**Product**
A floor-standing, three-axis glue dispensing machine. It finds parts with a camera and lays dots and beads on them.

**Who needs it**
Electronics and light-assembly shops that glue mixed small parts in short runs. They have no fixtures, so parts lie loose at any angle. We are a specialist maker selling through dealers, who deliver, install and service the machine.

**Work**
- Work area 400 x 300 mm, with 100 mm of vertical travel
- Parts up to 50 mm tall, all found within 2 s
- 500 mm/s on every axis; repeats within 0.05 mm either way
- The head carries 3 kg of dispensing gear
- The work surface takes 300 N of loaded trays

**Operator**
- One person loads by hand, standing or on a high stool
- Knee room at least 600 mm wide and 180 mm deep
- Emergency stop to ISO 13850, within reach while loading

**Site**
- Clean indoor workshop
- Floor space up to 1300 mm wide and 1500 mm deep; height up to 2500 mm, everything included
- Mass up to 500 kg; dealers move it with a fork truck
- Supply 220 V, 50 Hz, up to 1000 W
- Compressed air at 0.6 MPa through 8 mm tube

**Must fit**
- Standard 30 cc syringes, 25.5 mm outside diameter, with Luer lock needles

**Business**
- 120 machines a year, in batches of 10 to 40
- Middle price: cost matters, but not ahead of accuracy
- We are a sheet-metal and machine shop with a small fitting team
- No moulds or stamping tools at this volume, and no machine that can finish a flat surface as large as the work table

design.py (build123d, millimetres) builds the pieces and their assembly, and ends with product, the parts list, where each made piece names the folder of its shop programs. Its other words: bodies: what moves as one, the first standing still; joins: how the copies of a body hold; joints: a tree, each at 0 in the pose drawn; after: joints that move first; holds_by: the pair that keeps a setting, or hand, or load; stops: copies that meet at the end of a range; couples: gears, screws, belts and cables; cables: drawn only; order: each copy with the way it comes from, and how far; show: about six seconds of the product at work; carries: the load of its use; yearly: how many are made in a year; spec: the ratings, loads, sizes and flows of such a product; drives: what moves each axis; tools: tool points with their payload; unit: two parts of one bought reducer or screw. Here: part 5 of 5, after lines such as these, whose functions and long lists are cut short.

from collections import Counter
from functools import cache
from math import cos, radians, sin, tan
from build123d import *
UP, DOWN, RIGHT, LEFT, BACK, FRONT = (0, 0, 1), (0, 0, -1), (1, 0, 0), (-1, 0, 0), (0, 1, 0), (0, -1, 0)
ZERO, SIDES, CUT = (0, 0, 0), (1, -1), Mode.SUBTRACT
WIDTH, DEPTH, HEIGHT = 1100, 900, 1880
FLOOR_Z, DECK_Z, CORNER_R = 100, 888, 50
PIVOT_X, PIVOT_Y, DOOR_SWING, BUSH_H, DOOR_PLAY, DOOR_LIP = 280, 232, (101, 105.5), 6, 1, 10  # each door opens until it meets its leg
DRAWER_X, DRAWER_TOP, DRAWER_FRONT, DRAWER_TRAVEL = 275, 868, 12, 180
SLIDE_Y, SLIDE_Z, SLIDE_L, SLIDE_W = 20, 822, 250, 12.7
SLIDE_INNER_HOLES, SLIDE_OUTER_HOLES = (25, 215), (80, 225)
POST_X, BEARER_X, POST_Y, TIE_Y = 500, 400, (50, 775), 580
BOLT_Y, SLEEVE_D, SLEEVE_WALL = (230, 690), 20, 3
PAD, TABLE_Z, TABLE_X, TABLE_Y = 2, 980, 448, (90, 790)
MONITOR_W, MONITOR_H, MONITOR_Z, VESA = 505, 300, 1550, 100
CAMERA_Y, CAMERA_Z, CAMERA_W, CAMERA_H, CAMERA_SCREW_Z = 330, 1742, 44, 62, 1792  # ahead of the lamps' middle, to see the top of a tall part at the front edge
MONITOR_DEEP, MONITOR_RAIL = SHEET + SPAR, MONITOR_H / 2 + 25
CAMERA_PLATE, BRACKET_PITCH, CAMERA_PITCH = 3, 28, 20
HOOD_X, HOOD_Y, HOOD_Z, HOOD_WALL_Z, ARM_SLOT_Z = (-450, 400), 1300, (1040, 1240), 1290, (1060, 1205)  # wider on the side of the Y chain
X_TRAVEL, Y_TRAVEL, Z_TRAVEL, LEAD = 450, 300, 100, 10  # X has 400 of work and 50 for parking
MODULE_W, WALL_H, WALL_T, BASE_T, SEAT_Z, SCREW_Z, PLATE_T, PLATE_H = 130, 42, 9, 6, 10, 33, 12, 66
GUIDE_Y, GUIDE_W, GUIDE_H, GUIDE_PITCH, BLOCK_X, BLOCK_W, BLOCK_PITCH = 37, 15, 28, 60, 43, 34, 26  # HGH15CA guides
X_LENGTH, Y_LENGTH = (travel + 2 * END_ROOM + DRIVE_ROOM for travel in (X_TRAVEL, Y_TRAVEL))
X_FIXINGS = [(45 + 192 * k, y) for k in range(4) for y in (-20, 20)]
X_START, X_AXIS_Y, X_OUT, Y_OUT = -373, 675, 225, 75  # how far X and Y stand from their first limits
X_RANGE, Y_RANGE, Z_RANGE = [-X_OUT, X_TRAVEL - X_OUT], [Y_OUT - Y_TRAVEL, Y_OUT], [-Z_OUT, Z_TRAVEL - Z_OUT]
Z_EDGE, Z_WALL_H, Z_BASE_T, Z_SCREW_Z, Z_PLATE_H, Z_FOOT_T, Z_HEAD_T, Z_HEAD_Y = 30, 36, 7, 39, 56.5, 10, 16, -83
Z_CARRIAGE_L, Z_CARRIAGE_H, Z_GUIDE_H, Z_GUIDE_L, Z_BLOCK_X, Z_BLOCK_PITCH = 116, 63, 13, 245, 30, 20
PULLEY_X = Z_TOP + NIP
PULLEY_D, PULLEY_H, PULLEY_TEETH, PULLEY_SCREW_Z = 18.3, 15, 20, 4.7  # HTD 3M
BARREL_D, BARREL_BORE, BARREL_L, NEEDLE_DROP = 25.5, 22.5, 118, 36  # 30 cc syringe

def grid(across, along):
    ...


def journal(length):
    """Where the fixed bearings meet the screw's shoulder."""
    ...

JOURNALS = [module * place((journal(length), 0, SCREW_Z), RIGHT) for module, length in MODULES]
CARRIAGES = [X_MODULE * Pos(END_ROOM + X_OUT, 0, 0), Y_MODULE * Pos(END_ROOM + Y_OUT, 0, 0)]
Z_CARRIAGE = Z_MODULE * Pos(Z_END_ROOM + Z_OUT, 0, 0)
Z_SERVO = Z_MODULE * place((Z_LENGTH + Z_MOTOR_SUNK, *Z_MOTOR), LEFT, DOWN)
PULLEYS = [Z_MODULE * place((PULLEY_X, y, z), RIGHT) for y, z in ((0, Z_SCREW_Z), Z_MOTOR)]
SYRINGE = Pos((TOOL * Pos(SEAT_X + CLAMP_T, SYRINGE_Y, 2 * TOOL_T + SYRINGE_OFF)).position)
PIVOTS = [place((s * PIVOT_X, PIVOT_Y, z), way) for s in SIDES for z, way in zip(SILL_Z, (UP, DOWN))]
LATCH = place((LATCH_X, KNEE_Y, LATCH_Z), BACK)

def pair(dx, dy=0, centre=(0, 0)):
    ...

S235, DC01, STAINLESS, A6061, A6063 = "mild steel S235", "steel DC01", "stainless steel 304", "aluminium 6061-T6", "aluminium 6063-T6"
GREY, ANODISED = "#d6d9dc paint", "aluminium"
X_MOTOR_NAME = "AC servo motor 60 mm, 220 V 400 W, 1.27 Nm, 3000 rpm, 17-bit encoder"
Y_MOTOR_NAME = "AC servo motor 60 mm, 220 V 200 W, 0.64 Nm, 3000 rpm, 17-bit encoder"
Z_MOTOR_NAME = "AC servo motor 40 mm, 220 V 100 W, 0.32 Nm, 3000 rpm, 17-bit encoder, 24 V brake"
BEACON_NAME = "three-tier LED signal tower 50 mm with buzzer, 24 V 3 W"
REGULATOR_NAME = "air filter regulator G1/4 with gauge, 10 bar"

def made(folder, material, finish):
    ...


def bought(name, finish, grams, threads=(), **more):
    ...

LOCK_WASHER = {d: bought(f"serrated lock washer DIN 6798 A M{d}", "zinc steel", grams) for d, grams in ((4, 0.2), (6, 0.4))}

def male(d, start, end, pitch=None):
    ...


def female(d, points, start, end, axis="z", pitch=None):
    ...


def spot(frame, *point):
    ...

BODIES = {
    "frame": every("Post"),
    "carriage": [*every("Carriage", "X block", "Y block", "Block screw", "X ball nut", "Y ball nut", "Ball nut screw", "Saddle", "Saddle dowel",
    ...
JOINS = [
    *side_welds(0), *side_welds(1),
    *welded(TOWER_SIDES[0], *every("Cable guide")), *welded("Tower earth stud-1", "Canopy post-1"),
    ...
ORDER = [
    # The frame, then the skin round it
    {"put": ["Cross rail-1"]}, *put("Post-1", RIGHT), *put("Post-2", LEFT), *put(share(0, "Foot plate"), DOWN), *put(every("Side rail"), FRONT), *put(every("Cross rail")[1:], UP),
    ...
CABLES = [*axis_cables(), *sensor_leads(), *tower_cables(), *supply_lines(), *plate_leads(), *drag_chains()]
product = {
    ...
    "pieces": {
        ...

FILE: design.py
        "Slide inner": bought("ball drawer slide 35 x 250, tapped M4, with hold-in detent", "zinc steel", 90, female(4, [(y, 0) for y in SLIDE_INNER_HOLES], 0, 6.5, "x")),
        "Slide outer screw": {"bought": "ISO7380 M4x6"},
        "Slide inner screw": {"bought": "ISO7380 M4x6"},
        "Keyboard": bought("wireless compact keyboard", "black plastic", 380),
        "Mouse": bought("wireless mouse", "black plastic", 80),
        "Granite pad": made("granite_pad", "rubber NBR", "black rubber"),
        "Granite table": bought("granite surface plate 896 x 700 x 90, grade 0, with inserts", "#3f4552 paint", 152000, female(12, [(s * BEARER_X, y) for s in SIDES for y in BOLT_Y], DECK_Z + PAD, DECK_Z + PAD + 30) + female(6, [(X_START + x, X_AXIS_Y + y) for x, y in X_FIXINGS], TABLE_Z, TABLE_Z - 16), material="granite"),
        "Frame washer": {"bought": "ISO7089 M12"},
        "Frame bolt": {"bought": "ISO4762 M12x70"},
        "Right tower side": made("right_tower_side", DC01, GREY),
        "Left tower side": made("left_tower_side", DC01, GREY),
        "Tower front": made("tower_front", DC01, GREY),
        "Tower pad": made("tower_pad", S235, GREY),
        "Canopy post": made("canopy_post", S235, GREY),
        "Canopy arm": made("canopy_arm", S235, GREY),
        "Canopy beam": made("canopy_beam", S235, GREY),
        "Monitor rail": made("monitor_rail", S235, GREY),
        "Hood bar": made("hood_bar", S235, GREY),
        "Cable guide": made("cable_guide", DC01, GREY),
        "Guide grommet": bought("grommet 50 x 1.2", "black rubber", 5, material="rubber"),
        "Tower earth stud": bought("weld stud ISO 13918 PT M6 x 12", "copper", 3, male(6, 0, 12), material=S235),
        "Tower earth lock washer": LOCK_WASHER[6],
        "Tower earth nut": {"bought": "ISO4032 M6"},
        "Cover top": made("cover_top", DC01, GREY),
        "Cover cheek": made("cover_cheek", DC01, GREY),
        "Canopy band": made("canopy_band", DC01, GREY),
        "Roof": made("roof", DC01, GREY),
        "Soffit": made("soffit", DC01, GREY),
        "Soffit nut": {"bought": "CLINCH M4"},
        "Lamp tray": made("lamp_tray", DC01, GREY),
        "Lamp standoff": {"bought": "STANDOFF M3x8"},
        "LED board": made("led_board", "FR4", "white plastic"),
        "LED board screw": {"bought": "ISO7380 M3x6"},
        "Diffuser": made("diffuser", "acrylic", "#c4c7cb plastic"),
        "Diffuser screw": {"bought": "ISO7380 M4x6"},
        "Camera strip": made("camera_strip", DC01, GREY),
        "Camera strip screw": {"bought": "ISO7380 M4x6"},
        "Camera bracket": made("camera_bracket", "aluminium 5052-H32", ANODISED),
        "Camera bracket washer": {"bought": "ISO7089 M6"},
        "Camera bracket nut": {"bought": "ISO4032 M6"},
        "Camera": bought("GigE camera 5 MP, 1/1.8 inch, C-mount, PoE 3 W", "#24487a paint", 170, female(25.4, [(0, 0)], 0, 5, pitch=0.794) + female(3, pair(CAMERA_PITCH, centre=(0, CAMERA_SCREW_Z - CAMERA_Z)), CAMERA_W / 2, CAMERA_W / 2 - 6, "y")),
        "Camera screw": {"bought": "ISO4762 M3x8"},
        "Lens": bought("C-mount lens 8 mm", "black paint", 90, male(25.4, 0, 4, 0.794)),
        "Monitor bracket": made("monitor_bracket", DC01, GREY),
        "Monitor": bought("panel monitor 21.5 inch, 24 V 20 W", "#23252e plastic", 3200, female(4, grid(VESA, VESA), MONITOR_DEEP, MONITOR_DEEP - 10, "y")),
        "Monitor screw": {"bought": "ISO7380 M4x8"},
        "Beacon base": bought(BEACON_NAME, "white plastic", 260),
        "Beacon green": bought(BEACON_NAME, "#22b866 plastic", 45),
        "Beacon amber": bought(BEACON_NAME, "#dd9a28 plastic", 45),
        "Beacon red": bought(BEACON_NAME, "#b82838 plastic", 45),
        "Beacon ring": bought(BEACON_NAME, "white plastic", 5),
        "Beacon cap": bought(BEACON_NAME, "white plastic", 10),
        "Beacon nut": {"bought": "CLINCH M4"},
        "Beacon screw": {"bought": "ISO7380 M4x8"},
        "Button plate": made("button_plate", STAINLESS, "stainless steel"),
        "Blank plate": made("blank_plate", STAINLESS, "stainless steel"),
        "Button plate nut": {"bought": "CLINCH M4"},
        "Button plate screw": {"bought": "ISO7380 M4x6", "finish": "stainless steel"},
        "Start base": bought("22 mm mushroom button, green, 1 NO 24 V 3 A", "chrome", 50, male(22, 0, -14, 1)),
        "Start head": bought("22 mm mushroom button, green, 1 NO 24 V 3 A", "#1f8f58 plastic", 10),
        "Reset base": bought("22 mm spring-return selector, 1 NO 24 V 3 A", "chrome", 50, male(22, 0, -14, 1)),
        "Reset head": bought("22 mm spring-return selector, 1 NO 24 V 3 A", "black plastic", 8),
        "Halt base": bought("22 mm mushroom button, red, 1 NC 24 V 3 A", "chrome", 50, male(22, 0, -14, 1)),
        "Halt head": bought("22 mm mushroom button, red, 1 NC 24 V 3 A", "#b8303c plastic", 8),
        "Emergency stop base": bought("22 mm emergency stop button, 2 NC 24 V 3 A", "chrome", 60, male(22, 0, -14, 1)),
        "Emergency stop head": bought("22 mm emergency stop button, 2 NC 24 V 3 A", "#e0303a plastic", 12),
        "Button nut": bought("panel nut M22 x 1", "zinc steel", 9, female(22, [(0, 0)], 0, 5, pitch=1)),
        "Hood wall": made("hood_wall", DC01, "#1f5aa8 paint"),
        "Hood": made("hood", DC01, GREY),
        "Hood lid": made("hood_lid", DC01, GREY),
        "Upper rear cover": made("upper_rear_cover", DC01, GREY),
        "Tower rear nut": {"bought": "CLINCH M6"},
        "Tower rear lock washer": LOCK_WASHER[6],
        "Tower rear screw": {"bought": "ISO7380 M6x8"},
        "Hood wall screw": {"bought": "ISO7380 M6x10"},
        "Hood lock washer": LOCK_WASHER[6],
        "Hood screw": {"bought": "ISO7380 M6x12"},
        "X body": made("x_body", A6063, ANODISED),
        "Y body": made("y_body", A6063, ANODISED),
        "X fixing screw": {"bought": "ISO4762 M6x16"},
        "X cover": made("x_cover", A6063, ANODISED),
        "Y cover": made("y_cover", A6063, ANODISED),
        "Cover screw": {"bought": "ISO7380 M3x8"},
        "X rail": bought("linear guide HGH15CA x 650", "steel", 940),
        "Y rail": bought("linear guide HGH15CA x 500", "steel", 725),
        "X block": bought("linear guide HGH15CA x 650", "steel", 180, female(4, grid(BLOCK_PITCH, BLOCK_PITCH), GUIDE_H, GUIDE_H - 5)),
        "Y block": bought("linear guide HGH15CA x 500", "steel", 180, female(4, grid(BLOCK_PITCH, BLOCK_PITCH), GUIDE_H, GUIDE_H - 5)),
        "X rail screw": {"bought": "ISO4762 M4x16"},
        "Y rail screw": {"bought": "ISO4762 M4x16"},
        "Carriage": made("carriage", A6061, ANODISED),
        "Block screw": {"bought": "ISO4762 M4x16"},
        "X ball screw": bought("ball screw SFU1610 x 722, C5", "steel", 1000, male(12, journal(X_LENGTH) + 22, journal(X_LENGTH) + 32, 1)),
        "Y ball screw": bought("ball screw SFU1610 x 572, C5", "steel", 780, male(12, journal(Y_LENGTH) + 22, journal(Y_LENGTH) + 32, 1)),
        "X ball nut": bought("ball screw SFU1610 x 722, C5", "steel", 230),
        "Y ball nut": bought("ball screw SFU1610 x 572, C5", "steel", 230),
        "Ball nut screw": {"bought": "ISO4762 M5x20"},
        "Bearing block": made("bearing_block", A6061, ANODISED),
        "Bearing block dowel": {"bought": "ISO2338 4x12"},
        "Bearing block screw": {"bought": "ISO4762 M5x50"},
        "Fixed bearing outer": bought("angular contact bearing pair 7001 DB, 12 x 28 x 16", "steel", 32),
        "Fixed bearing inner": bought("angular contact bearing pair 7001 DB, 12 x 28 x 16", "steel", 14),
        "Bearing cap": made("bearing_cap", S235, "zinc steel"),
        "Bearing cap screw": {"bought": "ISO4762 M4x16"},
        "Bearing spacer": made("bearing_spacer", "stainless steel 303", "stainless steel"),
        "Lock nut": bought("bearing lock nut RN12, M12 x 1, with set screw", "blackened steel", 15, female(12, [(0, 0)], 0, 8, pitch=1)),
        "Coupling": bought("clamping disc coupling 32 x 40, bores 10 and 14, 4 Nm", "aluminium", 70, female(3, [(11, 6), (11, 34)], -0.5, -11, "y")),
        "Coupling screw": {"bought": "ISO4762 M3x12"},
        "Motor plate": made("motor_plate", A6061, ANODISED),
        "Motor plate dowel": {"bought": "ISO2338 4x12"},
        "Motor plate screw": {"bought": "ISO4762 M4x16"},
        "End plate": made("end_plate", A6061, ANODISED),
        "End plate dowel": {"bought": "ISO2338 4x12"},
        "End plate screw": {"bought": "ISO4762 M4x16"},
        "End bearing outer": {"bought": "BEARING 6000"},
        "End bearing inner": {"bought": "BEARING 6000"},
        "X motor": bought(X_MOTOR_NAME, "black paint", 850),
        "X encoder": bought(X_MOTOR_NAME, "black plastic", 80),
        "X rotor": bought(X_MOTOR_NAME, "steel", 370),
        "Y motor": bought(Y_MOTOR_NAME, "black paint", 600),
        "Y encoder": bought(Y_MOTOR_NAME, "black plastic", 80),
        "Y rotor": bought(Y_MOTOR_NAME, "steel", 240),
        "Motor screw": {"bought": "ISO4762 M5x20"},
        "Saddle": made("saddle", A6061, ANODISED),
        "Saddle dowel": {"bought": "ISO2338 5x16"},
        "Saddle upper screw": {"bought": "ISO4762 M5x30"},
        "Saddle lower screw": {"bought": "ISO4762 M5x25"},
        "End buffer": bought("polyurethane buffer 10 x 20, M4 stud", "#d8c878 plastic", 4, male(4, 0, -8)),
        "Drive buffer": bought("polyurethane buffer 10 x 20, M4 stud", "#d8c878 plastic", 4, male(4, 0, -8)),
        "Sensor": bought("slotted photo sensor 5 mm, PNP normally closed, 24 V 20 mA", "black plastic", 4),
        "Sensor screw": {"bought": "ISO7380 M3x8"},
        "Flag": made("flag", STAINLESS, "stainless steel"),
        "Flag screw": {"bought": "ISO7380 M3x6"},
        "Z bracket": made("z_bracket", A6061, ANODISED),
        "Nose dowel": {"bought": "ISO2338 5x16"},
        "Nose screw": {"bought": "ISO4762 M5x16", "finish": "stainless steel"},
        "Z body": made("z_body", A6063, ANODISED),
        "Z body dowel": {"bought": "ISO2338 4x12"},
        "Z body screw": {"bought": "ISO4762 M4x20"},
        "Z rail": bought("linear guide MGN12H x 245", "steel", 160),
        "Z block": bought("linear guide MGN12H x 245", "steel", 54, female(3, grid(Z_BLOCK_PITCH, Z_BLOCK_PITCH), Z_GUIDE_H, Z_GUIDE_H - 3.5)),
        "Z rail screw": {"bought": "ISO4762 M3x10"},
        "Z carriage": made("z_carriage", A6061, ANODISED),
        "Z block screw": {"bought": "ISO4762 M3x6"},
        "Z ball screw": bought("ball screw SFS1210 x 318, C5", "steel", 240, male(8, PULLEY_X + 13, PULLEY_X + 21.5, 1)),
        "Z ball nut": bought("ball screw SFS1210 x 318, C5", "steel", 130),
        "Z ball nut screw": {"bought": "ISO4762 M4x16"},
        "Z foot plate": made("z_foot_plate", A6061, ANODISED),
        "Z foot plate dowel": {"bought": "ISO2338 4x12"},
        "Z foot plate screw": {"bought": "ISO4762 M4x12"},
        "Z end bearing outer": {"bought": "BEARING 626"},
        "Z end bearing inner": {"bought": "BEARING 626"},
        "Z head plate": made("z_head_plate", A6061, ANODISED),
        "Z head plate dowel": {"bought": "ISO2338 4x12"},
        "Z head plate screw": {"bought": "ISO4762 M4x20"},
        "Z buffer": bought("steel stop post 10 x 25 with 5 mm polyurethane cap, M4 stud", "zinc steel", 13, male(4, 0, -8)),
        "Z fixed bearing outer": bought("angular contact bearing pair 708 DB, 8 x 22 x 14", "steel", 18),
        "Z fixed bearing inner": bought("angular contact bearing pair 708 DB, 8 x 22 x 14", "steel", 7),
        "Z bearing cap": made("z_bearing_cap", S235, "zinc steel"),
        "Z bearing cap screw": {"bought": "ISO7380 M3x8"},
        "Z motor": bought(Z_MOTOR_NAME, "#cfc6ba paint", 350),
        "Z brake and encoder": bought(Z_MOTOR_NAME, "#33323c plastic", 260),
        "Z rotor": bought(Z_MOTOR_NAME, "steel", 90),
        "Z motor screw": {"bought": "ISO4762 M4x20"},
        "Z motor washer": {"bought": "ISO7089 M4"},
        "Z motor nut": {"bought": "ISO4032 M4"},
        "Pulley": bought("timing pulley HTD 3M, 20 teeth, bore 8 with keyway", "aluminium", 8, female(3, [(0, PULLEY_SCREW_Z)], 8, 4, "y")),
        "Pulley key": bought("parallel key DIN 6885 B 3 x 3 x 8", "steel", 0.6),
        "Pulley set screw": {"bought": "ISO4026 M3x4"},
        "Z lock nut": bought("bearing lock nut RN8, M8 x 1, with set screw", "blackened steel", 7, female(8, [(0, 0)], 0, 6.5, pitch=1)),
        "Belt": bought("timing belt HTD 180-3M-6", "black rubber", 3, material="rubber"),
        "Belt cover": made("belt_cover", "PA12", "#34343c plastic"),
        "Belt cover screw": {"bought": "ISO7380 M3x30"},
        "Z cover": made("z_cover", DC01, "#262833 paint"),
        "Z cover screw": {"bought": "ISO7380 M3x6"},
        "Tool plate": made("tool_plate", A6061, ANODISED),
        "Tool dowel": {"bought": "ISO2338 4x12"},
        "Tool plate screw": {"bought": "ISO7380 M4x16", "finish": "stainless steel"},
        "Syringe plate": made("syringe_plate", A6061, ANODISED),
        "Syringe plate screw": {"bought": "ISO4762 M4x10"},
        "Syringe clamp": made("syringe_clamp", "acetal (POM)", "white plastic"),
        "Syringe seat": made("syringe_seat", A6061, ANODISED),
        "Holder screw": {"bought": "ISO7380 M4x16"},
        "Thumb screw": bought("knurled thumb screw DIN 464 M4 x 20", "stainless steel", 9, male(4, 0, -20)),
        "Syringe barrel": bought("dispensing syringe 30 cc with piston", "#eef0f0 plastic", 12, material="PP"),
        "Syringe piston": bought("dispensing syringe 30 cc with piston", "white plastic", 2, material="HDPE"),
        "Needle": bought("Luer dispensing needle 18 G", "stainless steel", 1),
        "Syringe adapter": bought("syringe air adapter 30 cc", "#d5d8da plastic", 10, material="acetal (POM)"),
        "Adapter O-ring": {"bought": "ORING 19x2"},
        "Head valve": bought("fast 3/2 universal solenoid valve 24 V 4 W, vacuum to 7 bar", "#2a6cc0 plastic", 60),
        "Head valve screw": {"bought": "ISO4762 M3x25"},
        "Chain plate": made("chain_plate", DC01, "black paint"),
        "Chain plate screw": {"bought": "ISO7380 M5x16"},
        "Chain post": made("chain_post", DC01, "black paint"),
        "Chain post screw": {"bought": "ISO7380 M4x8"},
        "X chain end": bought("drag chain 14 x 50 R 63, 29 links of 20, with strain relief brackets", "black plastic", 12, material="PA6-GF30"),
        "Y chain end": bought("drag chain 14 x 50 R 50, 18 links of 20, with strain relief brackets", "black plastic", 12, material="PA6-GF30"),
        "Chain end nut": {"bought": "CLINCH M4"},
        "Chain end screw": {"bought": "ISO7380 M4x8"},
        "Cable comb": bought("strain relief comb, 50 wide", "black plastic", 8, material="PA6-GF30"),
        "Comb nut": {"bought": "CLINCH M4"},
        "Comb screw": {"bought": "ISO7380 M4x8"},
        "Junction box": bought("M8 distribution box, 8 ports, 4-pole, 24 V 2 A", "#24569c plastic", 90),
        "Junction box screw": {"bought": "ISO7380 M4x10"},
        "Back plate": made("back_plate", "galvanised steel DX51D", "zinc steel"),
        "Stud lock washer": LOCK_WASHER[6],
        "Stud nut": {"bought": "ISO4032 M6"},
        "Back plate nut": {"bought": "CLINCH M4"},
        "Servo drive": bought("EtherCAT servo drive 220 V 400 W, 2.8 A, 10 A peak, 24 V control supply, two-channel STO, brake output", "#2c2e33 plastic", 800),
        "Controller": bought("vision and motion controller, x86, 24 V 45 W", "#c9cbd0 paint", 1800),
        "Dispenser": bought("digital glue pressure regulator with suck-back ejector and RS-485, 7 bar, 24 V 5 W", "black paint", 1400),
        "Mains filter": bought("mains filter 250 V 10 A", "zinc steel", 250),
        "Unit screw": {"bought": "ISO7380 M4x6"},
        "Mounting rail": bought("top-hat rail EN 60715 35 x 7.5 x 480", "zinc steel", 165),
        "Power supply": bought("rail power supply 220 V to 24 V 10 A, fused", "aluminium", 1000),
        "Safety relay": bought("two-channel safety relay 24 V 2 W, 1 NO instant and 3 NO off-delayed 0.1 s, 6 A, with feedback loop", "#e2c020 plastic", 200, material="PA6"),
        "Contactor": bought("contactor 220 V 18 A, coil 24 V 5 W, with mirror contact", "#d8dadc plastic", 480, material="PA6"),
        "Terminal row": bought("row of 12 rail terminals 2.5 mm2, 24 A", "#8c9096 plastic", 110, material="PA6"),
        "Fuse block": bought("eight-way rail fuse terminal block 24 V, fuses 1 to 4 A", "#5a6068 plastic", 150, material="PA6"),
        "Breaker": bought("two-pole circuit breaker 230 V C10", "white plastic", 220, material="PA6"),
        "Board standoff": {"bought": "STANDOFF M3x8"},
        "Interface board": made("interface_board", "FR4", "green plastic"),
        "Interface board screw": {"bought": "ISO7380 M3x6"},
        "Earth bar": bought("earth bar with 9 screw terminals 6 mm2, 63 A", "brass", 140),
        "Earth bar screw": {"bought": "ISO7380 M4x16"},
        "Earth stud": bought("weld stud ISO 13918 PT M6 x 12", "copper", 3, male(6, 0, 12), material=S235),
        "Earth lock washer": LOCK_WASHER[6],
        "Earth nut": {"bought": "ISO4032 M6"},
        "Arm earth lock washer": LOCK_WASHER[4],
        "Arm earth screw": {"bought": "ISO7380 M4x10"},
        "X earth lock washer": LOCK_WASHER[4],
        "X earth screw": {"bought": "ISO7380 M4x8"},
        "Pocket earth stud": {"bought": "STUD M4x12"},
        "Pocket earth lock washer": LOCK_WASHER[4],
        "Pocket earth nut": {"bought": "ISO4032 M4"},
        "Isolator": bought("two-pole mains isolator switch 250 V 20 A, shrouded terminals", "#c0281e plastic", 140),
        "Pocket nut": {"bought": "CLINCH M4"},
        "Pocket screw": {"bought": "ISO7380 M4x8"},
        "Filter regulator": bought(REGULATOR_NAME, "#2b3340 paint", 260, female(13.2, [(0, 26)], -20, -10, "x", 1.337) + female(34, [(0, 26)], -20, -12, "y", 1.5) + female(13.2, [(0, 0)], 48, 40, pitch=1.337)),
        "Filter bowl": bought(REGULATOR_NAME, "clear", 25, male(34, 0, -7, 1.5)),
        "Gauge": bought(REGULATOR_NAME, "chrome", 50, male(13.2, 0, -7, 1.337)),
        "Air valve": bought("hand shut-off valve G1/4 to 8 mm tube, 10 bar", "#1f66b8 plastic", 60, male(13.2, 0, -8, 1.337)),
        "Gland": {"bought": "GLAND M16"},
        "Gland nut": bought("gland lock nut M16 x 1.5", "black plastic", 2, female(16, [(0, 0)], 0, 5, pitch=1.5)),
        "Pedal socket": bought("panel socket GX12, 2 pins, 24 V 5 A", "blackened steel", 9, male(12, 0, -12, 1)),
        "Pedal socket nut": {"bought": "ISO4035 M12x1"},
        "Mains plug": bought("mains plug 250 V 10 A with earth", "black plastic", 45),
        "Air coupler": bought("air quick coupler plug for 8 mm tube", "chrome", 25),
    },
    "bodies": BODIES,
    "joins": JOINS,
    "joints": [
        {"name": "x", "type": "slide", "on": "frame", "moves": "carriage", "at": spot(CARRIAGES[0], 0, 0, SCREW_Z), "axis": RIGHT, "range": X_RANGE},
        {"name": "y", "type": "slide", "on": "carriage", "moves": "arm", "at": spot(CARRIAGES[1], 0, 0, SCREW_Z), "axis": BACK, "range": Y_RANGE},
        {"name": "z", "type": "slide", "on": "arm", "moves": "head", "at": spot(Z_CARRIAGE, 0, 0, Z_SCREW_Z), "axis": UP, "range": Z_RANGE},
        {"name": "x screw", "type": "hinge", "on": "frame", "moves": "x screw", "at": spot(JOURNALS[0], *ZERO), "axis": RIGHT},
        {"name": "y screw", "type": "hinge", "on": "arm", "moves": "y screw", "at": spot(JOURNALS[1], *ZERO), "axis": BACK},
        {"name": "z screw", "type": "hinge", "on": "arm", "moves": "z screw", "at": spot(PULLEYS[0], *ZERO), "axis": UP},
        {"name": "z rotor", "type": "hinge", "on": "arm", "moves": "z rotor", "at": spot(Z_SERVO, *ZERO), "axis": UP},
        {"name": "right door", "type": "hinge", "on": "frame", "moves": "right door", "at": spot(PIVOTS[0], *ZERO), "axis": UP, "range": [0, DOOR_SWING[0]], "after": {"latch": 90}},
        {"name": "left door", "type": "hinge", "on": "frame", "moves": "left door", "at": spot(PIVOTS[2], *ZERO), "axis": DOWN, "range": [0, DOOR_SWING[1]], "after": {"latch": 90, "right door": 90}},
        {"name": "latch", "type": "hinge", "on": "right door", "moves": "latch", "at": spot(LATCH, *ZERO), "axis": BACK, "range": [0, 90], "holds_by": ["Latch handle-1", "Latch body-1"]},
        {"name": "drawer", "type": "slide", "on": "frame", "moves": "drawer", "at": [0, SLIDE_Y, SLIDE_Z], "axis": FRONT, "range": [0, DRAWER_TRAVEL]},
    ],
    "stops": [
        {"joint": "drawer", "at": 0, "between": ["Drawer front-1", "Apron-1"]},
        {"joint": "drawer", "at": DRAWER_TRAVEL, "between": ["Slide inner-1", "Slide outer-1"]},
        {"joint": "right door", "at": 0, "between": ["Right door-1", "Door catch-1"]},
        {"joint": "left door", "at": 0, "between": ["Left door-1", "Door catch-2"]},
        {"joint": "right door", "at": DOOR_SWING[0], "between": ["Latch handle-1", "Right cabinet side-1"]},
        {"joint": "left door", "at": DOOR_SWING[1], "between": ["Left door-1", "Left cabinet side-1"]},
    ],
    "couples": [
        {"follows": "x screw", "drive": "x", "ratio": -360 / LEAD, "between": ["X ball screw-1", "X ball nut-1"], "unit": True},
        {"follows": "y screw", "drive": "y", "ratio": 360 / LEAD, "between": ["Y ball screw-1", "Y ball nut-1"], "unit": True},
        {"follows": "z screw", "drive": "z", "ratio": -360 / LEAD, "between": ["Z ball screw-1", "Z ball nut-1"], "unit": True},
        {"follows": "z rotor", "drive": "z screw", "between": ["Pulley-2", "Pulley-1"], "belt": "Belt-1"},
    ],
    # Thrust is 2 pi x torque x 0.9 / lead, and 5% less through the belt; 3000 rpm gives 500 mm/s.
    # The slides' ranges are the controller's: a limit sensor trips TRIP beyond each end, and the buffers stand OVERRUN or Z_OVERRUN beyond.
    # The needle sinks 0.09 as the arm runs out, 0.14 with the payload. That repeats: the controller takes it out by a height map, probed on the granite with each head.
    "drives": [
        {"joint": "x", "by": ["X motor-1", "X rotor-1"], "rated": 718, "peak": 2150, "speed": 500},
        {"joint": "y", "by": ["Y motor-1", "Y rotor-1"], "rated": 361, "peak": 1080, "speed": 500},
        {"joint": "z", "by": ["Z motor-1", "Z rotor-1"], "rated": 171, "peak": 510, "speed": 500, "brake": True},
    ],
    "tools": [{"on": "Syringe plate-1", "at": spot(SYRINGE, 0, 0, -NEEDLE_DROP), "payload_kg": 3}],
    # Rails
    #   220 V, 10 A: plug, gland, isolator, breaker, filter, terminal row; from there to the 24 V supply and, through the contactor, to the drives.
    #   24 V, 10 A, from the supply through the fuse block: controller 1.9 A (fuse 4), interface board 2.6 A (4), the drives' logic 1.2 A (2), monitor 0.9 A (2),
    #     safety relay and contactor 0.3 A (1), glue regulator 0.2 A (1), each fan 0.2 A (1). An emergency stop leaves this rail, the encoders and the bus alive.
    #   Earth: the cord's third core runs unbroken to the earth bar. From there one conductor a terminal: frame, pocket, tower, terminal row, X module,
    #     each door and, through both chains, the arm. Serrated washers bond the back plate, panels, covers and hood.
    #   Air, 6 bar: coupler, hand valve, filter regulator, glue regulator. Its pressure and its suck-back vacuum each run through both chains to the head valve,
    #     which puts one or the other on the syringe adapter.
    # Loads
    #   X motor (2.8 A, 8.4 A peak) and encoder: drive 1, two cables through the deck.
    #   Y motor (1.6 A, 4.8 A peak) and encoder: drive 2, two cables through both chains.
    #   Z motor (1.1 A, 3.3 A peak) and encoder: drive 3, two cables through both chains. Motor cores are 0.75 mm2.
    #   Z brake (0.3 A), head valve (0.2 A), Y and Z sensors: interface board, one multicore through both chains to the junction box, and a lead to each.
    #     At the box, sensors take pins 1, 3 and 4; brake and valve lie between pin 2, which carries SAFE, and pin 4.
    #     Only the Z drive's own brake output opens the brake, once that drive holds the head.
    #   X sensors, LED boards (4 x 0.45 A), beacon: interface board. Each limit sensor goes on from it to its own drive's limit input.
    #     The inputs of drives and controller have their common on 0 V. A sensor gives 24 V while its slot is clear, so a flag or a broken lead stops the axis.
    #   Camera, monitor, start and halt buttons, pedal socket, drive bus, and the glue regulator's set points and read-back (RS-485): controller.
    #   Fans: two cores each from the fuse block.
    #   Emergency stop (two channels) and reset: safety relay, stop category 1. Its instant contact drops SAFE on the board, which tells the controller, works each
    #     drive's quick stop input, shuts the valve and sets the brake. 0.1 s later two contacts open both STO channels of every drive and the third drops
    #     the contactor, whose mirror contact is in the reset loop.
    "cables": CABLES,
    "order": ORDER,
    "show": [
        {"move": {"x": X_RANGE[0], "y": Y_RANGE[1], "z": Z_RANGE[1]}, "seconds": 0.8},
        {"light": True, "seconds": 0.5},
        {"move": {"x": -140, "y": -60, "z": 10}, "seconds": 0.5},
        {"move": {"z": -33}, "seconds": 0.2},
        {"move": {"y": -210}, "seconds": 0.55},
        {"move": {"x": 20}, "seconds": 0.55},
        {"move": {"y": -60}, "seconds": 0.55},
        {"move": {"x": -140}, "seconds": 0.55},
        {"move": {"z": 20}, "seconds": 0.2},
        {"move": {"x": 210, "y": -180}, "seconds": 1.2},
        {"move": {"z": -33}, "seconds": 0.2},
        {"move": {"z": 20}, "seconds": 0.2},
        {"move": {"x": 0, "y": 0, "z": 0}, "seconds": 0.8},
    ],
    "carries": [{"on": ["Granite table-1"], "newtons": 300}],
    "spec": {"size": [WIDTH, HOOD_Y, None], "grams": 380000, "volts": 220, "watts": 1000},
}
